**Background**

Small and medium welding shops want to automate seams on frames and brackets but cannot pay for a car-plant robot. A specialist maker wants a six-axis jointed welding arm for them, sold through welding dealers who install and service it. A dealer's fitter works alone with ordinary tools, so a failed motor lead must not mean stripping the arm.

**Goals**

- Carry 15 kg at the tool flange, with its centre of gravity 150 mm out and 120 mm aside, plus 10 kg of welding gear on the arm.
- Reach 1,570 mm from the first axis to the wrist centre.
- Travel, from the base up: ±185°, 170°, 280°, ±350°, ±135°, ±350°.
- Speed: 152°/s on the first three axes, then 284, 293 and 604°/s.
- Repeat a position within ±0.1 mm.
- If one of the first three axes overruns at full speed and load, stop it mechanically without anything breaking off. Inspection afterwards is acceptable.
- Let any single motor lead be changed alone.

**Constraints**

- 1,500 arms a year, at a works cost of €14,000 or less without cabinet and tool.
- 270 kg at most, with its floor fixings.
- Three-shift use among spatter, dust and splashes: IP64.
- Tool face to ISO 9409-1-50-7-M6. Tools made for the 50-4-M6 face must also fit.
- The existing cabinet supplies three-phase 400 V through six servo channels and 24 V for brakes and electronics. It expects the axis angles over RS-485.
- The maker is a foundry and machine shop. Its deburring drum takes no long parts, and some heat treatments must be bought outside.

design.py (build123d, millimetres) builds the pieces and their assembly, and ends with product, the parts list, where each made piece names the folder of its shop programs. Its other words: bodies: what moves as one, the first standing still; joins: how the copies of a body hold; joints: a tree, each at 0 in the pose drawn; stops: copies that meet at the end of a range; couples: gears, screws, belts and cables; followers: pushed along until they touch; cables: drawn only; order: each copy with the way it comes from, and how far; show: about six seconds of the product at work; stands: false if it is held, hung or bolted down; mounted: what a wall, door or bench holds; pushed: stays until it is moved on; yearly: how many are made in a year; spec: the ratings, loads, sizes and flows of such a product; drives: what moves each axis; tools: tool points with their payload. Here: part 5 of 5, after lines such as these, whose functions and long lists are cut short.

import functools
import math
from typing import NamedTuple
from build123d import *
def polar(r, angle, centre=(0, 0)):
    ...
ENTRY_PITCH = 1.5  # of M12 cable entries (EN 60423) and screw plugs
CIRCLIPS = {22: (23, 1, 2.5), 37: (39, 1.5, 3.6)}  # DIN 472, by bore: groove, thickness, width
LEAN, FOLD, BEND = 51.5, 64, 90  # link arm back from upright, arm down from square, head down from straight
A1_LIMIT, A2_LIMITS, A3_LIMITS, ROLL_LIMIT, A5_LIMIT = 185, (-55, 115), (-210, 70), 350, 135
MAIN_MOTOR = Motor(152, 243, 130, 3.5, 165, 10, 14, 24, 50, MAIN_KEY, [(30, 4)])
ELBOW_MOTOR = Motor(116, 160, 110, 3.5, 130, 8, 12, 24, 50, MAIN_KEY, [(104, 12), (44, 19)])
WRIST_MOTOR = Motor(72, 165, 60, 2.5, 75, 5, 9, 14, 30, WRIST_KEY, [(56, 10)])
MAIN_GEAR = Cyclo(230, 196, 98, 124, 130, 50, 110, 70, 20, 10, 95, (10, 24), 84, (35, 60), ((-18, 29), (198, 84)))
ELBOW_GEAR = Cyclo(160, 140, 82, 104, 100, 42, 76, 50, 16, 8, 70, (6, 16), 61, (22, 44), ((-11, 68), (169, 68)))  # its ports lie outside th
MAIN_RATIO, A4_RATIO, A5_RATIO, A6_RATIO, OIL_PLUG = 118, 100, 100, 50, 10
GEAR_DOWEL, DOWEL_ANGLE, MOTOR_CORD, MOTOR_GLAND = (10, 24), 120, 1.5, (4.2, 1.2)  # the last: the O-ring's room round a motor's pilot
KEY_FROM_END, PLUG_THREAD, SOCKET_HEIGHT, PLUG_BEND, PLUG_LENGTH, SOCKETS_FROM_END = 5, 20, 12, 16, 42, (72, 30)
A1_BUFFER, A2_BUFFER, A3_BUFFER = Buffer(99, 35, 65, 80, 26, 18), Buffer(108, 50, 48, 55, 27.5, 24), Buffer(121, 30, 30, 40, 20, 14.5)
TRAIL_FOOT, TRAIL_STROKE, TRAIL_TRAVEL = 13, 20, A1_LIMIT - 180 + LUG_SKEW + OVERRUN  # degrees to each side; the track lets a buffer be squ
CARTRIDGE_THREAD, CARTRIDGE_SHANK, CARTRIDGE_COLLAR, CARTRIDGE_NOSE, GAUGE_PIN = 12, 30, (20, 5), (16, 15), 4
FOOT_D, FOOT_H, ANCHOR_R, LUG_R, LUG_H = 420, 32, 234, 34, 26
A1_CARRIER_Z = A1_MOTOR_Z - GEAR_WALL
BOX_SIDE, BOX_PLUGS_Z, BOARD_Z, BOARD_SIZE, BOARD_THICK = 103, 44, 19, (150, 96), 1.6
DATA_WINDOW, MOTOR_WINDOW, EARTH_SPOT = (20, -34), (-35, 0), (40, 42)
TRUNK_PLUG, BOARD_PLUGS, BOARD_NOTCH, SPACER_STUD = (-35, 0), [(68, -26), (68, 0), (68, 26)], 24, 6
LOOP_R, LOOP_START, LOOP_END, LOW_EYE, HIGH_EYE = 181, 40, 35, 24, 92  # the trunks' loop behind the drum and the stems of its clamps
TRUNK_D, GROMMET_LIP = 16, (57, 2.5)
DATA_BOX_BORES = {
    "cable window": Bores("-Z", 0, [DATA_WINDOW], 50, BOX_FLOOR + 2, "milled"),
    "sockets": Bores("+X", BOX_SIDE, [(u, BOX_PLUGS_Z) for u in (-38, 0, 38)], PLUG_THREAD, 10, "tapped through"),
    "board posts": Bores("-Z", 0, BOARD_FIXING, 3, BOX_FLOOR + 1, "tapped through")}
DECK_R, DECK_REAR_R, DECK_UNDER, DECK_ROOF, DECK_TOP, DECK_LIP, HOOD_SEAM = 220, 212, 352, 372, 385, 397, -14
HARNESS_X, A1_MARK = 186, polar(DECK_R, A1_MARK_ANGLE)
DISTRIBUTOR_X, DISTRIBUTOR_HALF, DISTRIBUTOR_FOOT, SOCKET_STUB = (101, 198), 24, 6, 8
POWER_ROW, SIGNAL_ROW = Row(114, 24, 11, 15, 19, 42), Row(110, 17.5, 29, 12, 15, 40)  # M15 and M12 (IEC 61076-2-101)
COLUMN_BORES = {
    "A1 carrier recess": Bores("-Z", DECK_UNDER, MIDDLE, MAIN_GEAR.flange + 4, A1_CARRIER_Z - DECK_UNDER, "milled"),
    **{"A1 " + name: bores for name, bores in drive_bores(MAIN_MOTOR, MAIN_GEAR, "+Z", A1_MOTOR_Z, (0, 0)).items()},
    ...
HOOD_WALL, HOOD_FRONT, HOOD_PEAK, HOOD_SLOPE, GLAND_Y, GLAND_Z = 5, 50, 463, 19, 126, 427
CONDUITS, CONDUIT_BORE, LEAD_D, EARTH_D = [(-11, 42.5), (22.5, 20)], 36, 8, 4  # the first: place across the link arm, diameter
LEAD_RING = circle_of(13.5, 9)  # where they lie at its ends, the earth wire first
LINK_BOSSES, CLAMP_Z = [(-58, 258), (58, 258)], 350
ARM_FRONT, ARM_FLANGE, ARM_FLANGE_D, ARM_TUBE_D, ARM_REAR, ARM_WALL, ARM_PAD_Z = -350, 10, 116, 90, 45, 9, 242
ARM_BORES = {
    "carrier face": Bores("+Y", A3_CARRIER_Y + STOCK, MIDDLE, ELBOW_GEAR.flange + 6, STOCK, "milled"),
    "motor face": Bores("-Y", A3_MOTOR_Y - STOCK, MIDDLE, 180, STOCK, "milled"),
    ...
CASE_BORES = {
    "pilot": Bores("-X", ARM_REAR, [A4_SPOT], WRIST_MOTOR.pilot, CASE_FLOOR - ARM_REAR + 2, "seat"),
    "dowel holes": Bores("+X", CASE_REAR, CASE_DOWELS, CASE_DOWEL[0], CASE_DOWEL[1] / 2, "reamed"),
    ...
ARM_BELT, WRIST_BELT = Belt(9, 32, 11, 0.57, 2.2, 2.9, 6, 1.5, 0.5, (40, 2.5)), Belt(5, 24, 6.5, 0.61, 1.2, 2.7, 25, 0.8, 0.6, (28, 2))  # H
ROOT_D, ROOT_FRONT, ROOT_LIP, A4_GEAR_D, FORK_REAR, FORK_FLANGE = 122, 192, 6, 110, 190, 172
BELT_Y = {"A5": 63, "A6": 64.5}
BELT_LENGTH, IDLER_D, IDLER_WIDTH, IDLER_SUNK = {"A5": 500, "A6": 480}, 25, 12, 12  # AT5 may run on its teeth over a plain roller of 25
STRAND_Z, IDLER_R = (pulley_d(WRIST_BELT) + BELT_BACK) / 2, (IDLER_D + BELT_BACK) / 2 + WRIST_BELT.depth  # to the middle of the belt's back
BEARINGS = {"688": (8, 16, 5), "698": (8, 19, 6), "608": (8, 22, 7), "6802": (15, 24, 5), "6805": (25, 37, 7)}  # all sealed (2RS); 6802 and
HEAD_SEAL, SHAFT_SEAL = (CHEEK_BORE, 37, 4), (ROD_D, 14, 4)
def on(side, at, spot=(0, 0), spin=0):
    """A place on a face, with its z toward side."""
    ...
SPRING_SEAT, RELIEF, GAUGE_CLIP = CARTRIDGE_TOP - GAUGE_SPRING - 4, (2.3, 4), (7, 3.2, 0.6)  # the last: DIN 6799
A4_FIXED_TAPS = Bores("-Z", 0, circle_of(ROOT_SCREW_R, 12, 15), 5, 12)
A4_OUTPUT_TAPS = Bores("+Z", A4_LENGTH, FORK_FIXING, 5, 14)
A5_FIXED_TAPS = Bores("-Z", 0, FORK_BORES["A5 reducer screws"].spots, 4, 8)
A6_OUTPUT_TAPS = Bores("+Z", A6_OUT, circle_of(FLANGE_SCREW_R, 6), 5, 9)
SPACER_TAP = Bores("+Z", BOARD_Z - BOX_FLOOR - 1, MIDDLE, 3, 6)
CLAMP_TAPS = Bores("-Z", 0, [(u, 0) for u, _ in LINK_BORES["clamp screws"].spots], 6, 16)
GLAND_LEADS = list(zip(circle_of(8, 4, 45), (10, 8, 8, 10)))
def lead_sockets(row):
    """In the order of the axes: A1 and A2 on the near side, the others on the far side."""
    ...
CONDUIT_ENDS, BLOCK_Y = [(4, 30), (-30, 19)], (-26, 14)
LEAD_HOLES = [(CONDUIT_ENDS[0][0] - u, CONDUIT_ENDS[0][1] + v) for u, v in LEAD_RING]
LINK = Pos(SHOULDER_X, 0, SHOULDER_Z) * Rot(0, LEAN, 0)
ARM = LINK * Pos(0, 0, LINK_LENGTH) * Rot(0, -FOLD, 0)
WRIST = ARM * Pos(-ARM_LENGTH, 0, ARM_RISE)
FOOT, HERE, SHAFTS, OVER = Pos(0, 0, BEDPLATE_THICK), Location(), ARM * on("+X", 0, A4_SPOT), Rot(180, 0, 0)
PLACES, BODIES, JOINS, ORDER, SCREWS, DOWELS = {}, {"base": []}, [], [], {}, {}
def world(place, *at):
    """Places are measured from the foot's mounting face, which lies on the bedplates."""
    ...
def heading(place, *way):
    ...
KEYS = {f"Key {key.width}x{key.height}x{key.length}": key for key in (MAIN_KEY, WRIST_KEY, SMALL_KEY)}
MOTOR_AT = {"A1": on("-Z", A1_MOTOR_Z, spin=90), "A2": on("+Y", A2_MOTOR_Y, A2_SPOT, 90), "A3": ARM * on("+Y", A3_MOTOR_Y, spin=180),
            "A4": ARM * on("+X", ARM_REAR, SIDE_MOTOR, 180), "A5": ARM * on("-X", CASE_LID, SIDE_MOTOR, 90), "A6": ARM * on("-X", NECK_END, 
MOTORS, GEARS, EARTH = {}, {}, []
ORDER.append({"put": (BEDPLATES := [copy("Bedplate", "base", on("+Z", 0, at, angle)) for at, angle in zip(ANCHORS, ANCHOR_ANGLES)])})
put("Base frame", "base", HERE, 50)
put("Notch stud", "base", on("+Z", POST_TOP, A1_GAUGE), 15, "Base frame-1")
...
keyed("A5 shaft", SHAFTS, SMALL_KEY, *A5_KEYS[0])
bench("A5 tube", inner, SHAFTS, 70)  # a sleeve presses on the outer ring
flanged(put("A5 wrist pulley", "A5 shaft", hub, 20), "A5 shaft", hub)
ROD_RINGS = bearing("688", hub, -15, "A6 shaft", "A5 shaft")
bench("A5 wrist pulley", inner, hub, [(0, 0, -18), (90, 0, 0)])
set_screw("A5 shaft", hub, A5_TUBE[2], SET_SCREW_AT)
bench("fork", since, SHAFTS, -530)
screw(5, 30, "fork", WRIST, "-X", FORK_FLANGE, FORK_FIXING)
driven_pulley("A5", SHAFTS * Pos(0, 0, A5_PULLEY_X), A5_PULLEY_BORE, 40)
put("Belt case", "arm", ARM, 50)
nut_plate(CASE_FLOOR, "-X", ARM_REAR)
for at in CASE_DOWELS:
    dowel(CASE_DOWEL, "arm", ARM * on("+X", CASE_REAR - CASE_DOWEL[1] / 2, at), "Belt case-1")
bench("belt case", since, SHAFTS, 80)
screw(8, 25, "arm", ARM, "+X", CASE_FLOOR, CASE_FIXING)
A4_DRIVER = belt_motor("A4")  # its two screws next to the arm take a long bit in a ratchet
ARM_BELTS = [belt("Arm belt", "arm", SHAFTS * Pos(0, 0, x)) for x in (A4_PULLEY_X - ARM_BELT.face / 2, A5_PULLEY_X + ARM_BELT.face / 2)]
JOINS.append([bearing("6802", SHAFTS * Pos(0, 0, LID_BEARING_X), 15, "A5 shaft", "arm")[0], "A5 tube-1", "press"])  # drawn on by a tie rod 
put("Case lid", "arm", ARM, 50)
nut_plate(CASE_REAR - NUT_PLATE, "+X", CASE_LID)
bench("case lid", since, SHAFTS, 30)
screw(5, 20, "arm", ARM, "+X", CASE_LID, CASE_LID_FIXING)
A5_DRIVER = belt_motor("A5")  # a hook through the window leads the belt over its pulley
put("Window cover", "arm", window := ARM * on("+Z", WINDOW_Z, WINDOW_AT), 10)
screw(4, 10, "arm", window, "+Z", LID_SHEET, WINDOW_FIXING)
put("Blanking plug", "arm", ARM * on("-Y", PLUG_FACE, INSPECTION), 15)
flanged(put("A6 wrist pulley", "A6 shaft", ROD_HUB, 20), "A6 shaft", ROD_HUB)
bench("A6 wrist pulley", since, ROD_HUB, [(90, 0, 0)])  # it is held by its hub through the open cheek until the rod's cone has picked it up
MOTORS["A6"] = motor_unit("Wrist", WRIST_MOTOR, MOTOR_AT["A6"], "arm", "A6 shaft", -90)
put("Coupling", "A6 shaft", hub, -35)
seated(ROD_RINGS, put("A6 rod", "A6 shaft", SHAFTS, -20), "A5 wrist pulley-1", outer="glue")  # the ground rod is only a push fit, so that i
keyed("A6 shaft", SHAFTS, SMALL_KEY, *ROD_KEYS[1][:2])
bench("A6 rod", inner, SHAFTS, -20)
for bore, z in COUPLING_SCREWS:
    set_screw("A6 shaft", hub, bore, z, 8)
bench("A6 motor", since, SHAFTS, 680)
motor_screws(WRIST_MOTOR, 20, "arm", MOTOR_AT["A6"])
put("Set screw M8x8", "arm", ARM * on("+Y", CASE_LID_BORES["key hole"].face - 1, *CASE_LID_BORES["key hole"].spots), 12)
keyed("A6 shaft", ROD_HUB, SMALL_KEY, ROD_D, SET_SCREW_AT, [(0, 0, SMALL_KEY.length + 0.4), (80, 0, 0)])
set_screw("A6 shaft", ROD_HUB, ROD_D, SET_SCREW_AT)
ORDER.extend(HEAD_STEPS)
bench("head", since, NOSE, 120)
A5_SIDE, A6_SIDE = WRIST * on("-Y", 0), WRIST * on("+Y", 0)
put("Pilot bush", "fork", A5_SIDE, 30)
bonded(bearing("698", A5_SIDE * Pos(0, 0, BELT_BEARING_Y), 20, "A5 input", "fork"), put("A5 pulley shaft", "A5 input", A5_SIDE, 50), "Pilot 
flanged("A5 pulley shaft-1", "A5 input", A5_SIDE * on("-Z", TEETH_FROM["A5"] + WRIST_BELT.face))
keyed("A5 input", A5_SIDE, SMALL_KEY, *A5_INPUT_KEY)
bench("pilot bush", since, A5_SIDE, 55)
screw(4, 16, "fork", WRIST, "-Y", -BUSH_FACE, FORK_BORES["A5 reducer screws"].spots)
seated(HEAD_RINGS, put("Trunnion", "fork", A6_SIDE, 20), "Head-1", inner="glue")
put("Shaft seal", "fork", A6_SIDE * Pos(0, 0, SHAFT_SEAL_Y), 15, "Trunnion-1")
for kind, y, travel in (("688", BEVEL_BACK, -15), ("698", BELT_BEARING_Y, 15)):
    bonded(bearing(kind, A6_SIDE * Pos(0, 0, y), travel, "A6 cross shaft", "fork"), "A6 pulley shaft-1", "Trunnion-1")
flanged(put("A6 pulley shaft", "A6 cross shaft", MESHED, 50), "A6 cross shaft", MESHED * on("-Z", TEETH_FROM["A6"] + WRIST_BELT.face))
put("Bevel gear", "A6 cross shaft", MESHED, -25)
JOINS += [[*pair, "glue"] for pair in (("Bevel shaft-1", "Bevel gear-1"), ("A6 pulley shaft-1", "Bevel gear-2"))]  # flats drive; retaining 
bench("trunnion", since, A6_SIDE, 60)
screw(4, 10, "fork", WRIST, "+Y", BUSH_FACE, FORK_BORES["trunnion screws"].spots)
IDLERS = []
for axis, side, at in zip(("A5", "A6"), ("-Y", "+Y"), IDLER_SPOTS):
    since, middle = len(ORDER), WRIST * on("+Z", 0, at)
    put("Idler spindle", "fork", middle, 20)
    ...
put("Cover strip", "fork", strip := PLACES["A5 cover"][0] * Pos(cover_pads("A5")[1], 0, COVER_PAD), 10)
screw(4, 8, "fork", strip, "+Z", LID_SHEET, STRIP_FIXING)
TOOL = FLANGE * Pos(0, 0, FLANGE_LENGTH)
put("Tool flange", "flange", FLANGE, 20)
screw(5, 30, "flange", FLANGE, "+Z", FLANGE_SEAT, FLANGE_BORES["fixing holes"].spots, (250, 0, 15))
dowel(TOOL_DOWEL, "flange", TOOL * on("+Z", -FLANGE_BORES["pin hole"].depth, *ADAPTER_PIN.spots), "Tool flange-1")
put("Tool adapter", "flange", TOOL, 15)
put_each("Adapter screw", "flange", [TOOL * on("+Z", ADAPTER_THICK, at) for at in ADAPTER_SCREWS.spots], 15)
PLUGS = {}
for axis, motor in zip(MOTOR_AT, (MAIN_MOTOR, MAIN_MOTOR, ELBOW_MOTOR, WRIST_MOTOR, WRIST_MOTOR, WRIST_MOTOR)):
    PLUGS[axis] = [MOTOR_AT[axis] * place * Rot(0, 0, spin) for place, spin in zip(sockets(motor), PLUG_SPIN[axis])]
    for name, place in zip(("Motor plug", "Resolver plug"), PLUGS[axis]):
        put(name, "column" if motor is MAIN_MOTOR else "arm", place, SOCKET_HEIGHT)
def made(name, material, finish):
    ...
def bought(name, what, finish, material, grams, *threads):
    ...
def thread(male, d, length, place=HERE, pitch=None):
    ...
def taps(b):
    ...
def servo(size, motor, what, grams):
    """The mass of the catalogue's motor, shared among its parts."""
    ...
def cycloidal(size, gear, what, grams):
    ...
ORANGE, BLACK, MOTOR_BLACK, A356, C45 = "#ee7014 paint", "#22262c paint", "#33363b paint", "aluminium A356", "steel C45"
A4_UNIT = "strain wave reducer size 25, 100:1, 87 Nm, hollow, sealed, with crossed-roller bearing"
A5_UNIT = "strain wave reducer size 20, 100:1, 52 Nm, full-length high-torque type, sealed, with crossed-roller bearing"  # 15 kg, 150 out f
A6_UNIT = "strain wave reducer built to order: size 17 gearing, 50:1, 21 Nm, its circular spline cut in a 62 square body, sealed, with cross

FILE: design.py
PIECES = {name: piece for some in (
    made("Bedplate", "mild steel S235", "blackened steel"), made("Base frame", "ductile iron", ORANGE), made("Drum", "steel DC01", BLACK), *[made(name, "aluminium 5052-H32", BLACK) for name in ("Box lid", "Entry plate")],
    *[made(name, "aluminium 5052-H32", ORANGE) for name in ("Deck cover", "Window cover")], made("Gauge plate", "mild steel S235", "blackened steel"),
    *[made(name, A356, BLACK) for name in ("Motor box", "Data box")],
    *[made(name, A356, ORANGE) for name in ("Column", "Hood", "Link arm", "Arm", "Belt case", "Case lid", "Fork", "A5 cover", "A6 cover", "Head")],
    *[made(name, C45, "zinc steel") for name in ("Notch stud", "Root ring")], made("Stop lug", "structural steel S355", "zinc steel"), made("Nut plate", "structural steel S355", "zinc steel"),
    *[made(name, C45, "steel") for name in ("A4 tube", "A5 tube", "Coupling", "A5 pulley shaft", "A6 pulley shaft", "Bevel shaft", "Idler spindle", "Trunnion", "Pilot bush")],
    *[made(name, C45, "blackened steel") for name in ("Tool flange", "Tool adapter")],
    *[made(name, "free-cutting steel 11SMnPb30", "steel") for name in ("Motor pulley", "Pulley flange", "Wrist pulley flange", "A4 pulley", "A5 pulley", "A5 wrist pulley", "A6 wrist pulley")],
    made("Gauge cartridge", "brass C360", "brass"), made("Gauge pin", "stainless steel 303", "stainless steel"), *[made(name, "rubber NBR", "black rubber") for name in ("A5 gasket", "A6 gasket")],
    made("Cover strip", "aluminium 5052-H32", "aluminium"), made("A6 rod", "hardened shaft steel", "steel"), made("Wrist buffer", "TPU", "black plastic"),
    made("Trailing stop", "alloy steel 42CrMo4", "steel"), made("Box gasket", "foam", "black rubber"), made("Resolver board", "FR4", "green plastic"),
    servo("Main", MAIN_MOTOR, "AC servo motor 400 V, 10.5 Nm (peak 30), 3000 rpm, 7.5 A, with resolver and 24 V brake", 15000),
    servo("Elbow", ELBOW_MOTOR, "AC servo motor 400 V, 4.5 Nm (peak 14), 3000 rpm, 3.5 A, with resolver and 24 V brake", 7500),
    servo("Wrist", WRIST_MOTOR, "AC servo motor 400 V, 1.1 Nm (peak 4), 6000 rpm, 1.7 A, with resolver and 24 V brake", 3000),
    cycloidal("Main", MAIN_GEAR, "cycloidal reducer 118:1, 1080 Nm, sealed, with two angular-contact main bearings", 20000),
    cycloidal("Elbow", ELBOW_GEAR, "cycloidal reducer 118:1, 410 Nm, sealed, with two angular-contact main bearings", 9000),
    bought("A4 circular spline", A4_UNIT, "steel", "steel", 1000, taps(A4_FIXED_TAPS)), bought("A4 flexspline", A4_UNIT, "steel", "steel", 900, taps(A4_OUTPUT_TAPS)), bought("A4 wave generator", A4_UNIT, "steel", "steel", 300),
    bought("A5 circular spline", A5_UNIT, "blackened steel", "steel", 250, taps(A5_FIXED_TAPS)), bought("A5 flexspline", A5_UNIT, "steel", "steel", 450), bought("A5 wave generator", A5_UNIT, "steel", "steel", 110),
    bought("A6 circular spline", A6_UNIT, ORANGE, "steel", 460), bought("A6 output bearing", A6_UNIT, "blackened steel", "steel", 185),
    bought("A6 flexspline", A6_UNIT, "blackened steel", "steel", 200, taps(A6_OUTPUT_TAPS)), bought("A6 wave generator", A6_UNIT, "steel", "steel", 80),
    bought("Bevel gear", "mitre gear, module 1, 20 teeth, hardened, flatted bore 6", "steel", "steel", 20),
    *[bought(name, "flanged belt idler 8 x 25 x 12 on sealed ball bearings", "steel", "steel", grams) for name, grams in (("Idler hub", 4), ("Idler roller", 13))],
    bought("Arm belt", "toothed belt HTD 385-5M-9", "black rubber", "rubber CR", 14), *[bought(axis + " belt", f"toothed belt AT5 {length}, slit {WRIST_BELT.width} wide, high-flex steel cord", "#cfcdb4 plastic", "TPU", 8) for axis, length in BELT_LENGTH.items()],
    bought("Conduit clamp", "split twin conduit clamp 42.5 and 20 with M6 inserts", "black plastic", "PA6", 70, taps(CLAMP_TAPS)),
    *[bought(f"{word} trunk clamp", f"rubber-lined cable clamp 16 on a {stem} mm stem with M6 stud", "zinc steel", "steel", 15 + stem // 2, thread(True, 6, -10)) for word, stem in (("Low", LOW_EYE), ("High", HIGH_EYE))],
    bought("Oil plug", "screw plug DIN 906 M10x1", "zinc steel", "steel", 4, thread(True, OIL_PLUG, -8, pitch=1)),
    *[bought(name, name.replace("Key", "parallel key DIN 6885 A"), "steel", "steel", grams) for name, grams in zip(KEYS, (13, 3.7, 0.3))],
    *[bought(axis + " buffer", f"polyurethane buffer block {b.wide} x {b.high} x {b.long}, 95 Shore A", "black plastic", "TPU", grams) for axis, b, grams in (("A1", A1_BUFFER, 200), ("A2", A2_BUFFER, 145), ("A3", A3_BUFFER, 35))],
    *[bought(f"Circlip {bore}", f"circlip DIN 472 {bore} x {CIRCLIPS[bore][1]}", "blackened steel", "spring steel", grams) for bore, grams in ((22, 1.1), (37, 4.5))],
    *[bought(name, "radial shaft seal {} x {} x {}".format(*size), "black rubber", "rubber NBR", grams) for name, size, grams in (("Head seal", HEAD_SEAL, 2), ("Shaft seal", SHAFT_SEAL, 0.5))],
    bought("Guide bush", "oil-filled sintered bronze bush 8 x 10 x 10", "bronze", "sintered bronze", 2), bought("Gear spacer", "spacer sleeve 11 x 8.2 x 6", "steel", "steel", 2),
    bought("Gauge spring", "compression spring 0.5 x 6.5, 6 coils, free length 20", "steel", "spring steel", 1), {"Gauge clip": {"bought": f"DIN6799 {GAUGE_CLIP[1]}"}},
    bought("Gauge cap", "screw cap M16x1.5", "black plastic", "PA6", 5, thread(False, CARTRIDGE_NOSE[0], CARTRIDGE_NOSE[1] + 1)),
    bought("Blanking plug", "screw plug M25x1.5 with sealing lip, IP68", "black plastic", "PA6", 5, thread(True, CASE_BORES["inspection hole"].d, -7)),
    bought("Deck plug", "screw plug M12x1.5 with collar and hexagon socket", "zinc steel", "steel", 10, thread(True, COLUMN_BORES["deck plugs"].d, -7, pitch=ENTRY_PITCH)),
    # No plug fits a socket of another voltage: the shells differ in size, or the inserts in poles and keying
    bought("Motor plug", "angle power plug with union nut, 6 poles, 630 V 30 A", "#6f6d5c paint", "zinc", 90, thread(False, PLUG_THREAD, SOCKET_HEIGHT)),
    bought("Resolver plug", "angle signal plug with union nut, 12 poles, keyed at 20 degrees", "#6f6d5c paint", "zinc", 90, thread(False, PLUG_THREAD, SOCKET_HEIGHT)),
    bought("Data socket", "keyed round panel socket M20, 17 pins, 24 V", "nickel", "zinc", 60, thread(True, PLUG_THREAD, -8)),
    bought("Probe socket", "keyed round panel socket M20, 6 female contacts, 5 V", "nickel", "zinc", 60, thread(True, PLUG_THREAD, -8)),
    bought("Motor socket", "modular rectangular connector socket size 10 B, 500 V, 6 poles 40 A, 14 poles 16 A and earth, with lid", "light grey paint", "aluminium", 260),
    bought("Tool socket", "rectangular connector socket size 6 B in a surface housing, 24 poles 10 A and earth, with lid and side gland", "light grey paint", "aluminium", 300),
    bought("Spare entry", "sealed spare cable entry M12x1.5", "dark grey plastic", "PA6", 5, thread(True, 12, -8, pitch=ENTRY_PITCH)),
    bought("Lead gland", "split cable gland M32 for leads with their plugs on, slit four-hole insert, IP66", "black plastic", "PA6", 35, thread(True, 32, -8)),  # its halves are drawn as one
    bought("Conduit gland", "flanged gland for corrugated conduit of nominal width 36, with seal", "black plastic", "PA6", 25),
    bought("Column distributor", "moulded plug-in distributor, 6 power sockets M15 630 V 14 A and 6 signal sockets M12, with its two trunk cables, IP67", "black plastic", "PA6", 300,
           *[thread(True, row.thread, SOCKET_STUB, place, 1) for row in (POWER_ROW, SIGNAL_ROW) for place in lead_sockets(row)]),
    bought("Lead power plug", "straight quick-lock power plug M15, 6 poles, 630 V 14 A, keyed for its axis", "nickel", "zinc", 30, thread(False, POWER_ROW.thread, SOCKET_STUB, pitch=1)),
    bought("Lead signal plug", "straight quick-lock signal plug M12, 8 poles, screened, keyed for its axis", "nickel", "zinc", 18, thread(False, SIGNAL_ROW.thread, SOCKET_STUB, pitch=1)),
    bought("Arm distributor", "split cable breakout box for two conduits, with slit nine-hole insert and M12 socket, IP65", "black plastic", "PA6", 130),
    {f"Bearing {kind} {part}": {"bought": f"BEARING {kind}"} for kind in BEARINGS for part in ("inner", "outer")}, {name: {"bought": f"ISO4762 M{d}x{length}"} for name, (d, length) in SCREWS.items()},
    bought("Grommet", "slit cable grommet 50, for a cable of 16", "black rubber", "rubber EPDM", 14), bought("Earth lug", "earth ring lug M5 for 4 mm2", "tin", "copper", 2),
    bought("Gasket sleeve", "spacer sleeve 7 x 4.3 x 2", "zinc steel", "steel", 0.4), bought("Idler spacer", "spacer sleeve 11 x 8.2 x 6.5", "steel", "steel", 2),
    *[bought(f"Diamond pin {d}x{length}", f"diamond locating pin {d} x {length}, straight, shank p6, hardened and ground", "steel", "steel", grams) for (d, length), grams in ((GEAR_DOWEL, 11), (ELBOW_GEAR.out_dowel, 2.8))],
    bought("Washer M4", "thick washer DIN 7349, 4.3 x 12 x 1.6", "zinc steel", "steel", 1.2),
    {f"Washer M{d}": {"bought": f"ISO7089 M{d}"} for d in (5, 8, 10, 20)}, {name: {"bought": f"ISO2338 {d}x{length}"} for name, (d, length) in DOWELS.items()},
    {f"Set screw {size}": {"bought": f"ISO4026 {size}"} for size in ("M4x6", "M4x8", "M8x8")},
    bought("Board spacer", "hexagon standoff M3 x 10, male and female", "nickel", "brass", 2, thread(True, SPACER_TAP.d, -SPACER_STUD), taps(SPACER_TAP)),
    {"Adapter screw": {"bought": "ISO10642 M6x12"}, "Anchor bolt": {"bought": "ISO4017 M20x50"}},
) for name, piece in some.items()}
PIECES["Gauge cartridge"]["threads"] = thread(True, CARTRIDGE_THREAD, 4 - CARTRIDGE_SHANK, Pos(0, 0, -4))
PIECES["Column"]["threads"] = taps(COLUMN_BORES["cartridge thread"]) + taps(COLUMN_BORES["A1 cartridge thread"])
PIECES["Arm"]["threads"] = taps(ARM_BORES["cartridge thread"])
for bore in CIRCLIPS:
    PIECES[f"Circlip {bore}"]["flexible"] = True


def hinge(name, stands, moves, place, limits=None, drawn=0):
    return {"name": name, "type": "hinge", "on": stands, "moves": moves, "at": world(place), "axis": heading(place), **({"range": [end - drawn for end in limits]} if limits else {})}


def spins(name, stands, place):
    return hinge(name, stands, name, place)


def geared(rotor, axis, ratio):
    return {"follows": rotor, "drive": axis, "ratio": ratio, "between": GEARS[axis], "unit": True}


def belted(follows, drive, wheel, driver, band):
    return {"follows": follows, "drive": drive, "ratio": 1, "between": [wheel, driver], "belt": band}


# The drive of A5 passes through A4, and that of A6 through both: the controller adds one turn of the motor for each turn of those axes.
COUPLED = {"A5": {"with": "A4"}, "A6": {"with": "A5"}}


def cable(d, first, *rest, finish="black rubber"):
    """Points are (body, place, x, y, z); the ends, and points where it is held, also give their direction in that place."""
    points = [first, *rest]
    at = [Vector(world(p[1], *p[2:5])) for p in points]
    ways = [heading(p[1], *p[5]) if len(p) > 5 else [round(v, 3) for v in ((at[k + 1] - at[k]).normalized() + (at[k] - at[k - 1]).normalized()).normalized()] for k, p in enumerate(points)]
    return {"d": d, "finish": finish, "through": [[p[0], list(a), way] for p, a, way in zip(points, at, ways)]}


def at_plug(axis, k):
    return "column" if axis in ("A1", "A2") else "arm", PLUGS[axis][k], PLUG_LENGTH, 0, SOCKET_HEIGHT + PLUG_BEND - 1, (-1, 0, 0)


def base_loop(way):
    """The slack loop between base frame and drum, which rolls along as A1 turns."""
    def at(body, angle, z, clamped=0):
        return body, HERE, *polar(LOOP_R, way * angle), z, *([(*polar(clamped, way * (angle + 90)), 0)] if clamped else [])

    return [at("base", LOOP_START, FOOT_H + LOW_EYE, 1), at("base", 72, 48), at("base", 104, 46), at("base", 136, 54), at("base", 161, 88), at("base", 172, 160), at("base", 161, 232), at("column", 136, 266),
            at("column", 104, 276), at("column", 70, 279), at("column", LOOP_END, DECK_ROOF - HIGH_EYE, -1), ("column", HERE, LOOP_R, way * 44, 300),
            ("column", HERE, HARNESS_X, way * 10, DECK_UNDER + 8, (0, 0, 1)), ("column", HERE, HARNESS_X, way * 10, DECK_TOP, (0, 0, 1))]


def at_distributor(axis, k):
    row = (POWER_ROW, SIGNAL_ROW)[k]
    return "column", DISTRIBUTOR * lead_sockets(row)[list(MOTOR_AT).index(axis)], 0, 0, row.length, (0, 0, 1)


def at_lug(k, way=-1):
    return *EARTH[k], 15, 0, 4.2, (way, 0, 0)


def at_conduit(k):
    u, v = LEAD_RING[k]
    return [("column", HERE, x, GLAND_Y + u, GLAND_Z + v, (-1, 0, 0)) for x in (HOOD_FRONT + 3, HOOD_FRONT - 1)]


def at_breakout(k):
    return "arm", BREAKOUT, LEAD_HOLES[k][0], BLOCK_Y[1], LEAD_HOLES[k][1], (0, 1, 0)


def column_lead(axis, k, hole, under, *run):
    """From the distributor, out through the near gland, to a plug of the A1 or A2 motor."""
    (u, v), d = GLAND_LEADS[hole]
    return cable(d, at_distributor(axis, k), ("column", HERE, *under), *[("column", HERE, x, u - GLAND_Y, GLAND_Z + v, (-1, 0, 0)) for x in (62, 24)], *[("column", HERE, *p) for p in run], at_plug(axis, k))


def arm_lead(axis, k, holes, under, *run):
    """Both ends of one unbroken lead: from the distributor into the thick conduit, and from the arm's box, back between the A3 and A4 motors, to a plug."""
    return [cable(LEAD_D, at_distributor(axis, k), ("column", HERE, *under), *at_conduit(holes[0])), cable(LEAD_D, at_breakout(holes[1]), *[("arm", ARM, *p) for p in run], at_plug(axis, k))]


def conduit(k, start, low, mouth, bow):
    """Up through the clamp in the link arm, out of its upper mouth and in a bow of about 100 radius, twelve diameters of a lead, to the arm's box."""
    (u, d), (x, z) = CONDUITS[k], CONDUIT_ENDS[k]
    return cable(d, start, *[("column", HERE, *p) for p in low], *[("link arm", LINK, u, 178, at, (0, 0, 1)) for at in (200, CLAMP_Z + 15)], *[("link arm", LINK, *p) for p in mouth],
                 *[("arm", ARM, *p) for p in bow], ("arm", BREAKOUT, x, BLOCK_Y[0], z, (0, 1, 0)))


SHEATH_START = ("column", HERE, -150, 165, 525, (-0.92, 0.3, 0.25))
CABLES = [
    cable(TRUNK_D, ("base", MOTOR_BOX, BOX_SIDE, 0, BOX_PLUGS_Z, (-1, 0, 0)), ("base", MOTOR_BOX, 18, 0, 53, (-1, 0, 0)), ("base", MOTOR_BOX, *MOTOR_WINDOW, -2, (0, 0, -1)), ("base", HERE, 184, -33, 215, (0, 0, -1)),
          ("base", HERE, 184, -36, 125), ("base", HERE, 167, -73, 70), *base_loop(-1)),  # motor trunk
    cable(TRUNK_D, ("base", DATA_BOX, *DATA_WINDOW, 0, (0, 0, -1)), ("base", HERE, 179, 47, 76), *base_loop(1)),  # data trunk

    *[cable(7, ("base", DATA_BOX, *polar(4.3, angle, DATA_WINDOW), 0, (0, 0, 1)), *[("base", DATA_BOX, *p) for p in loop], ("base", DATA_BOX, TRUNK_PLUG[0], v, BOARD_Z + BOARD_THICK, (0, 0, -1)))
      for angle, v, *loop in ((280, -14, (11, -46, 50), (-20, -28, 59)), (160, 0, (9, -32, 49), (-20, -11, 56)), (40, 14, (18, -25, 50), (-23, 3, 55)))],  # its cores, in a service loop to the board
    *[cable(4, ("base", DATA_BOX, BOX_SIDE - 8, *socket, (-1, 0, 0)), ("base", DATA_BOX, *plug, BOARD_Z + BOARD_THICK, (0, 0, -1))) for socket, plug in zip(DATA_BOX_BORES["sockets"].spots, BOARD_PLUGS)],  # sockets to board
    conduit(0, ("column", HERE, HOOD_FRONT - 21, GLAND_Y, GLAND_Z, (-1, 0, 0)), [(-118, 148, 469), (-246, 170, 568), (-257, 176, 687)], [(13, 141, 555), (38, 183, 682), (-5, 239, 747)],
            [(58, 274, 124), (-14, 268, 174), (-90, 223, 170), (-155, 104, 69)]),
    cable(10, ("column", TOOL_SOCKET, -57, 0, 24, (-1, 0, 0)), ("column", HERE, 20, 134, 494), ("column", HERE, -69, 148, 512), SHEATH_START),  # tool cable, which runs on in the thin conduit
    conduit(1, SHEATH_START, [(-222, 198, 580), (-225, 177, 683)], [(26, 187, 534), (48, 211, 668), (6, 274, 747)], [(66, 308, 132), (-20, 296, 198), (-109, 238, 198), (-180, 113, 94)]),
    column_lead("A1", 0, 0, (124, -115, 406), (-50, -110, 448), (-90, -105, 515)), column_lead("A1", 1, 1, (127, -118, 416), (-58, -123, 450), (-102, -108, 535)),
    column_lead("A2", 0, 3, (128, -122, 393), (-75, -134, 442), (-195, -148, 525)), column_lead("A2", 1, 2, (145, -118, 402), (-75, -148, 436), (-195, -172, 520)),
    *arm_lead("A3", 0, (5, 3), (103, 100, 408), (-196, -66, 37), (-117, -71, 57)),
    *arm_lead("A3", 1, (4, 2), (100, 102, 420), (-211, -71, 34), (-148, -94, 51)),
    *arm_lead("A4", 0, (6, 1), (114, 107, 405), (-216, -79, 39), (-130, -114, 60), (11, -115, 70), (31, -155, 93)),
    *arm_lead("A4", 1, (3, 8), (106, 105, 426), (-217, -79, 56), (-130, -117, 77), (-27, -127, 71), (-15, -159, 93)),
    *arm_lead("A5", 0, (7, 6), (129, 111, 404), (-202, -64, 62), (-131, -82, 84), (-40, -84, 96), (80, -76, 98)),
    *arm_lead("A5", 1, (2, 7), (117, 111, 426), (-211, -72, 61), (-130, -92, 85), (-40, -102, 94), (120, -150, 94)),
    *arm_lead("A6", 0, (8, 5), (146, 116, 406), (-195, -63, 56), (-132, -79, 75), (-40, -68, 82), (100, -60, 84)),
    *arm_lead("A6", 1, (1, 4), (125, 109, 412), (-195, -63, 46), (-131, -79, 66), (-40, -76, 74), (130, -70, 72)),
    *[cable(EARTH_D, *points, finish="#9ab520 plastic") for points in (  # earth wires
        [("base", MOTOR_BOX, BOX_SIDE, 12, BOX_PLUGS_Z - 4, (-1, 0, 0)), at_lug(0)],
        [("column", DISTRIBUTOR, COLUMN_BORES["earth thread"].spots[0][0] - 4, -DISTRIBUTOR_HALF, 6, (0, -1, 0)), at_lug(1)],
        [at_lug(2, 1), ("column", HERE, 89, 144, 407), *at_conduit(0)],
        [at_breakout(0), ("arm", ARM, -239, -46, 39), ("arm", ARM, -233, -57, 59), at_lug(3)])]]

product = {
    "name": "KR 15/2 six-axis robot",
    "yearly": 1500,
    "pieces": PIECES,
    "bodies": BODIES,
    "joins": JOINS,
    "joints": [
        hinge("A1", "base", "column", on("-Z", A1_CARRIER_Z), (-A1_LIMIT, A1_LIMIT)),
        hinge("A2", "column", "link arm", LINK * on("-Y", 0), A2_LIMITS, -LEAN),
        hinge("A3", "link arm", "arm", ARM * on("-Y", 0), A3_LIMITS, FOLD),
        hinge("A4", "arm", "fork", WRIST * on("+X", FORK_REAR), (-ROLL_LIMIT, ROLL_LIMIT)),
        hinge("A5", "fork", "head", A5_SIDE, (-A5_LIMIT, A5_LIMIT), BEND),
        hinge("A6", "head", "flange", TOOL, (-ROLL_LIMIT, ROLL_LIMIT)),
        spins("A1 rotor", "column", MOTOR_AT["A1"]), spins("A2 rotor", "column", MOTOR_AT["A2"]), spins("A3 rotor", "arm", MOTOR_AT["A3"]),
        spins("A4 shaft", "arm", SHAFTS), spins("A4 rotor", "arm", MOTOR_AT["A4"]),
        spins("A5 input", "fork", A5_SIDE * Pos(0, 0, BELT_Y["A5"])), spins("A5 shaft", "arm", SHAFTS), spins("A5 rotor", "arm", MOTOR_AT["A5"] * OVER),
        spins("A6 input", "head", NOSE), spins("A6 shaft", "arm", SHAFTS),
        spins("A6 cross shaft", "head", A6_SIDE),  # its bearings sit in the fork, on the A5 axis; its turn is counted against the head, where its gear meshes
        *[spins(name, "fork", place) for name, _, _, place in IDLERS],
        hinge("trailing stop", "base", "trailing stop", TRAIL, (-TRAIL_TRAVEL, TRAIL_TRAVEL))],
    # The buffers of A1, A2, A3 and A5 are met about a degree beyond these ranges.
    "stops": [{"joint": "trailing stop", "at": way * TRAIL_TRAVEL, "between": ["Trailing stop-1", f"A1 buffer-{k}"]} for k, way in ((1, -1), (2, 1))],
    "followers": [{"joint": "trailing stop", "between": ["Trailing stop-1", "Stop lug-1"], "pushed": True}],
    "couples": [
        geared("A1 rotor", "A1", -MAIN_RATIO), geared("A2 rotor", "A2", -MAIN_RATIO), geared("A3 rotor", "A3", MAIN_RATIO),
        geared("A4 shaft", "A4", -A4_RATIO), belted("A4 rotor", "A4 shaft", A4_DRIVER, "A4 pulley-1", ARM_BELTS[0]),
        geared("A5 input", "A5", -A5_RATIO), belted("A5 shaft", "A5 input", "A5 wrist pulley-1", "A5 pulley shaft-1", "A5 belt-1"), belted("A5 rotor", "A5 shaft", A5_DRIVER, "A5 pulley-1", ARM_BELTS[1]),
        geared("A6 input", "A6", -A6_RATIO), {"follows": "A6 cross shaft", "drive": "A6 input", "ratio": -1, "between": ["Bevel gear-2", "Bevel gear-1"]},
        belted("A6 shaft", "A6 cross shaft", "A6 wrist pulley-1", "A6 pulley shaft-1", "A6 belt-1"),
        *[{"follows": name, "drive": axis + " shaft", "ratio": -STRAND_Z / IDLER_R, "between": [roller, axis + " wrist pulley-1"], "belt": axis + " belt-1"} for name, axis, roller, _ in IDLERS]],
    "drives": [{"joint": axis, "by": MOTORS[axis], "rated": rated, "peak": peak, "speed": speed, "brake": True, **COUPLED.get(axis, {})} for axis, rated, peak, speed in (
        ("A1", 990, 2450, 152), ("A2", 990, 2450, 152), ("A3", 410, 1020, 152), ("A4", 85, 204, 284), ("A5", 52, 107, 293), ("A6", 21, 44, 604))],
    "tools": [{"on": "Tool flange-1", "at": world(TOOL), "payload_kg": 15}],
    # Rails, all from the cabinet, which holds the six servo channels and the two-channel stop circuit that cuts them and drops the brakes:
    #   motor power, 3 x 400 V by the motor socket: A1 and A2 7.5 A (peak 22), A3 3.5 A (11), A4 to A6 1.7 A (6), with earth;
    #   brakes, 24 V 4 A by the same socket;  resolver board, 24 V 0.3 A by the data socket, with its RS-485 line; the probe sockets take the zeroing probe and a touch sensor.
    # Motors and brakes: the socket's clip-in modules, motor trunk, the column's distributor, and a lead with a plug at each end to each motor; those of A3 to A6 run through the thick conduit and the arm's box.
    # Resolvers and winding sensors: the board's J2, data trunk, the same distributor and conduit, and a plugged lead to each motor's rear socket.
    # Earth: from the socket to a lug in the motor box, by the motor trunk to a lug on the column, from a second one there through the conduit to the arm, and by a core in each lead to its motor. The lugs are tinned and sealed with contact grease.
    # The thin conduit carries the user's tool lines at 24 V from the tool socket to the arm's box; its earth core bonds that socket, and by its screws the hood.
    "cables": CABLES,  # a trunk or conduit with all its cores is one cable
    "order": ORDER,
    "show": [{"move": {"A1": -50, "A2": 70, "A3": -55, "A4": 40, "A5": -35, "A6": -90}, "seconds": 1.6},
             {"move": {"A1": -35, "A2": 92, "A3": -62, "A4": 30, "A5": -45, "A6": -45}, "seconds": 0.8},
             {"move": {"A1": 35, "A2": 92, "A3": -62, "A4": -30, "A5": -45, "A6": 45}, "seconds": 2, "steady": True},
             {"move": {"A1": 60, "A2": 55, "A3": -85, "A4": -120, "A5": -130, "A6": 200}, "seconds": 1.2},
             {"move": {"A1": 0, "A2": 0, "A3": 0, "A4": 0, "A5": 0, "A6": 0}, "seconds": 1.4}],
    "stands": False,
    "mounted": BEDPLATES,
    "spec": {"grams": 235000 + 6500, "volts": 400, "ip": 64, "mates": [["Tool flange-1", "PCD 50"]],  # grams: the robot and its bedplates
             "loads": [{"on": "Tool flange-1", "newtons": 150, "way": [0, 0, -1]}, {"on": "Arm-1", "newtons": 100, "way": [0, 0, -1], "at": world(ARM, -170, 0, ARM_PAD_Z)}]},
}
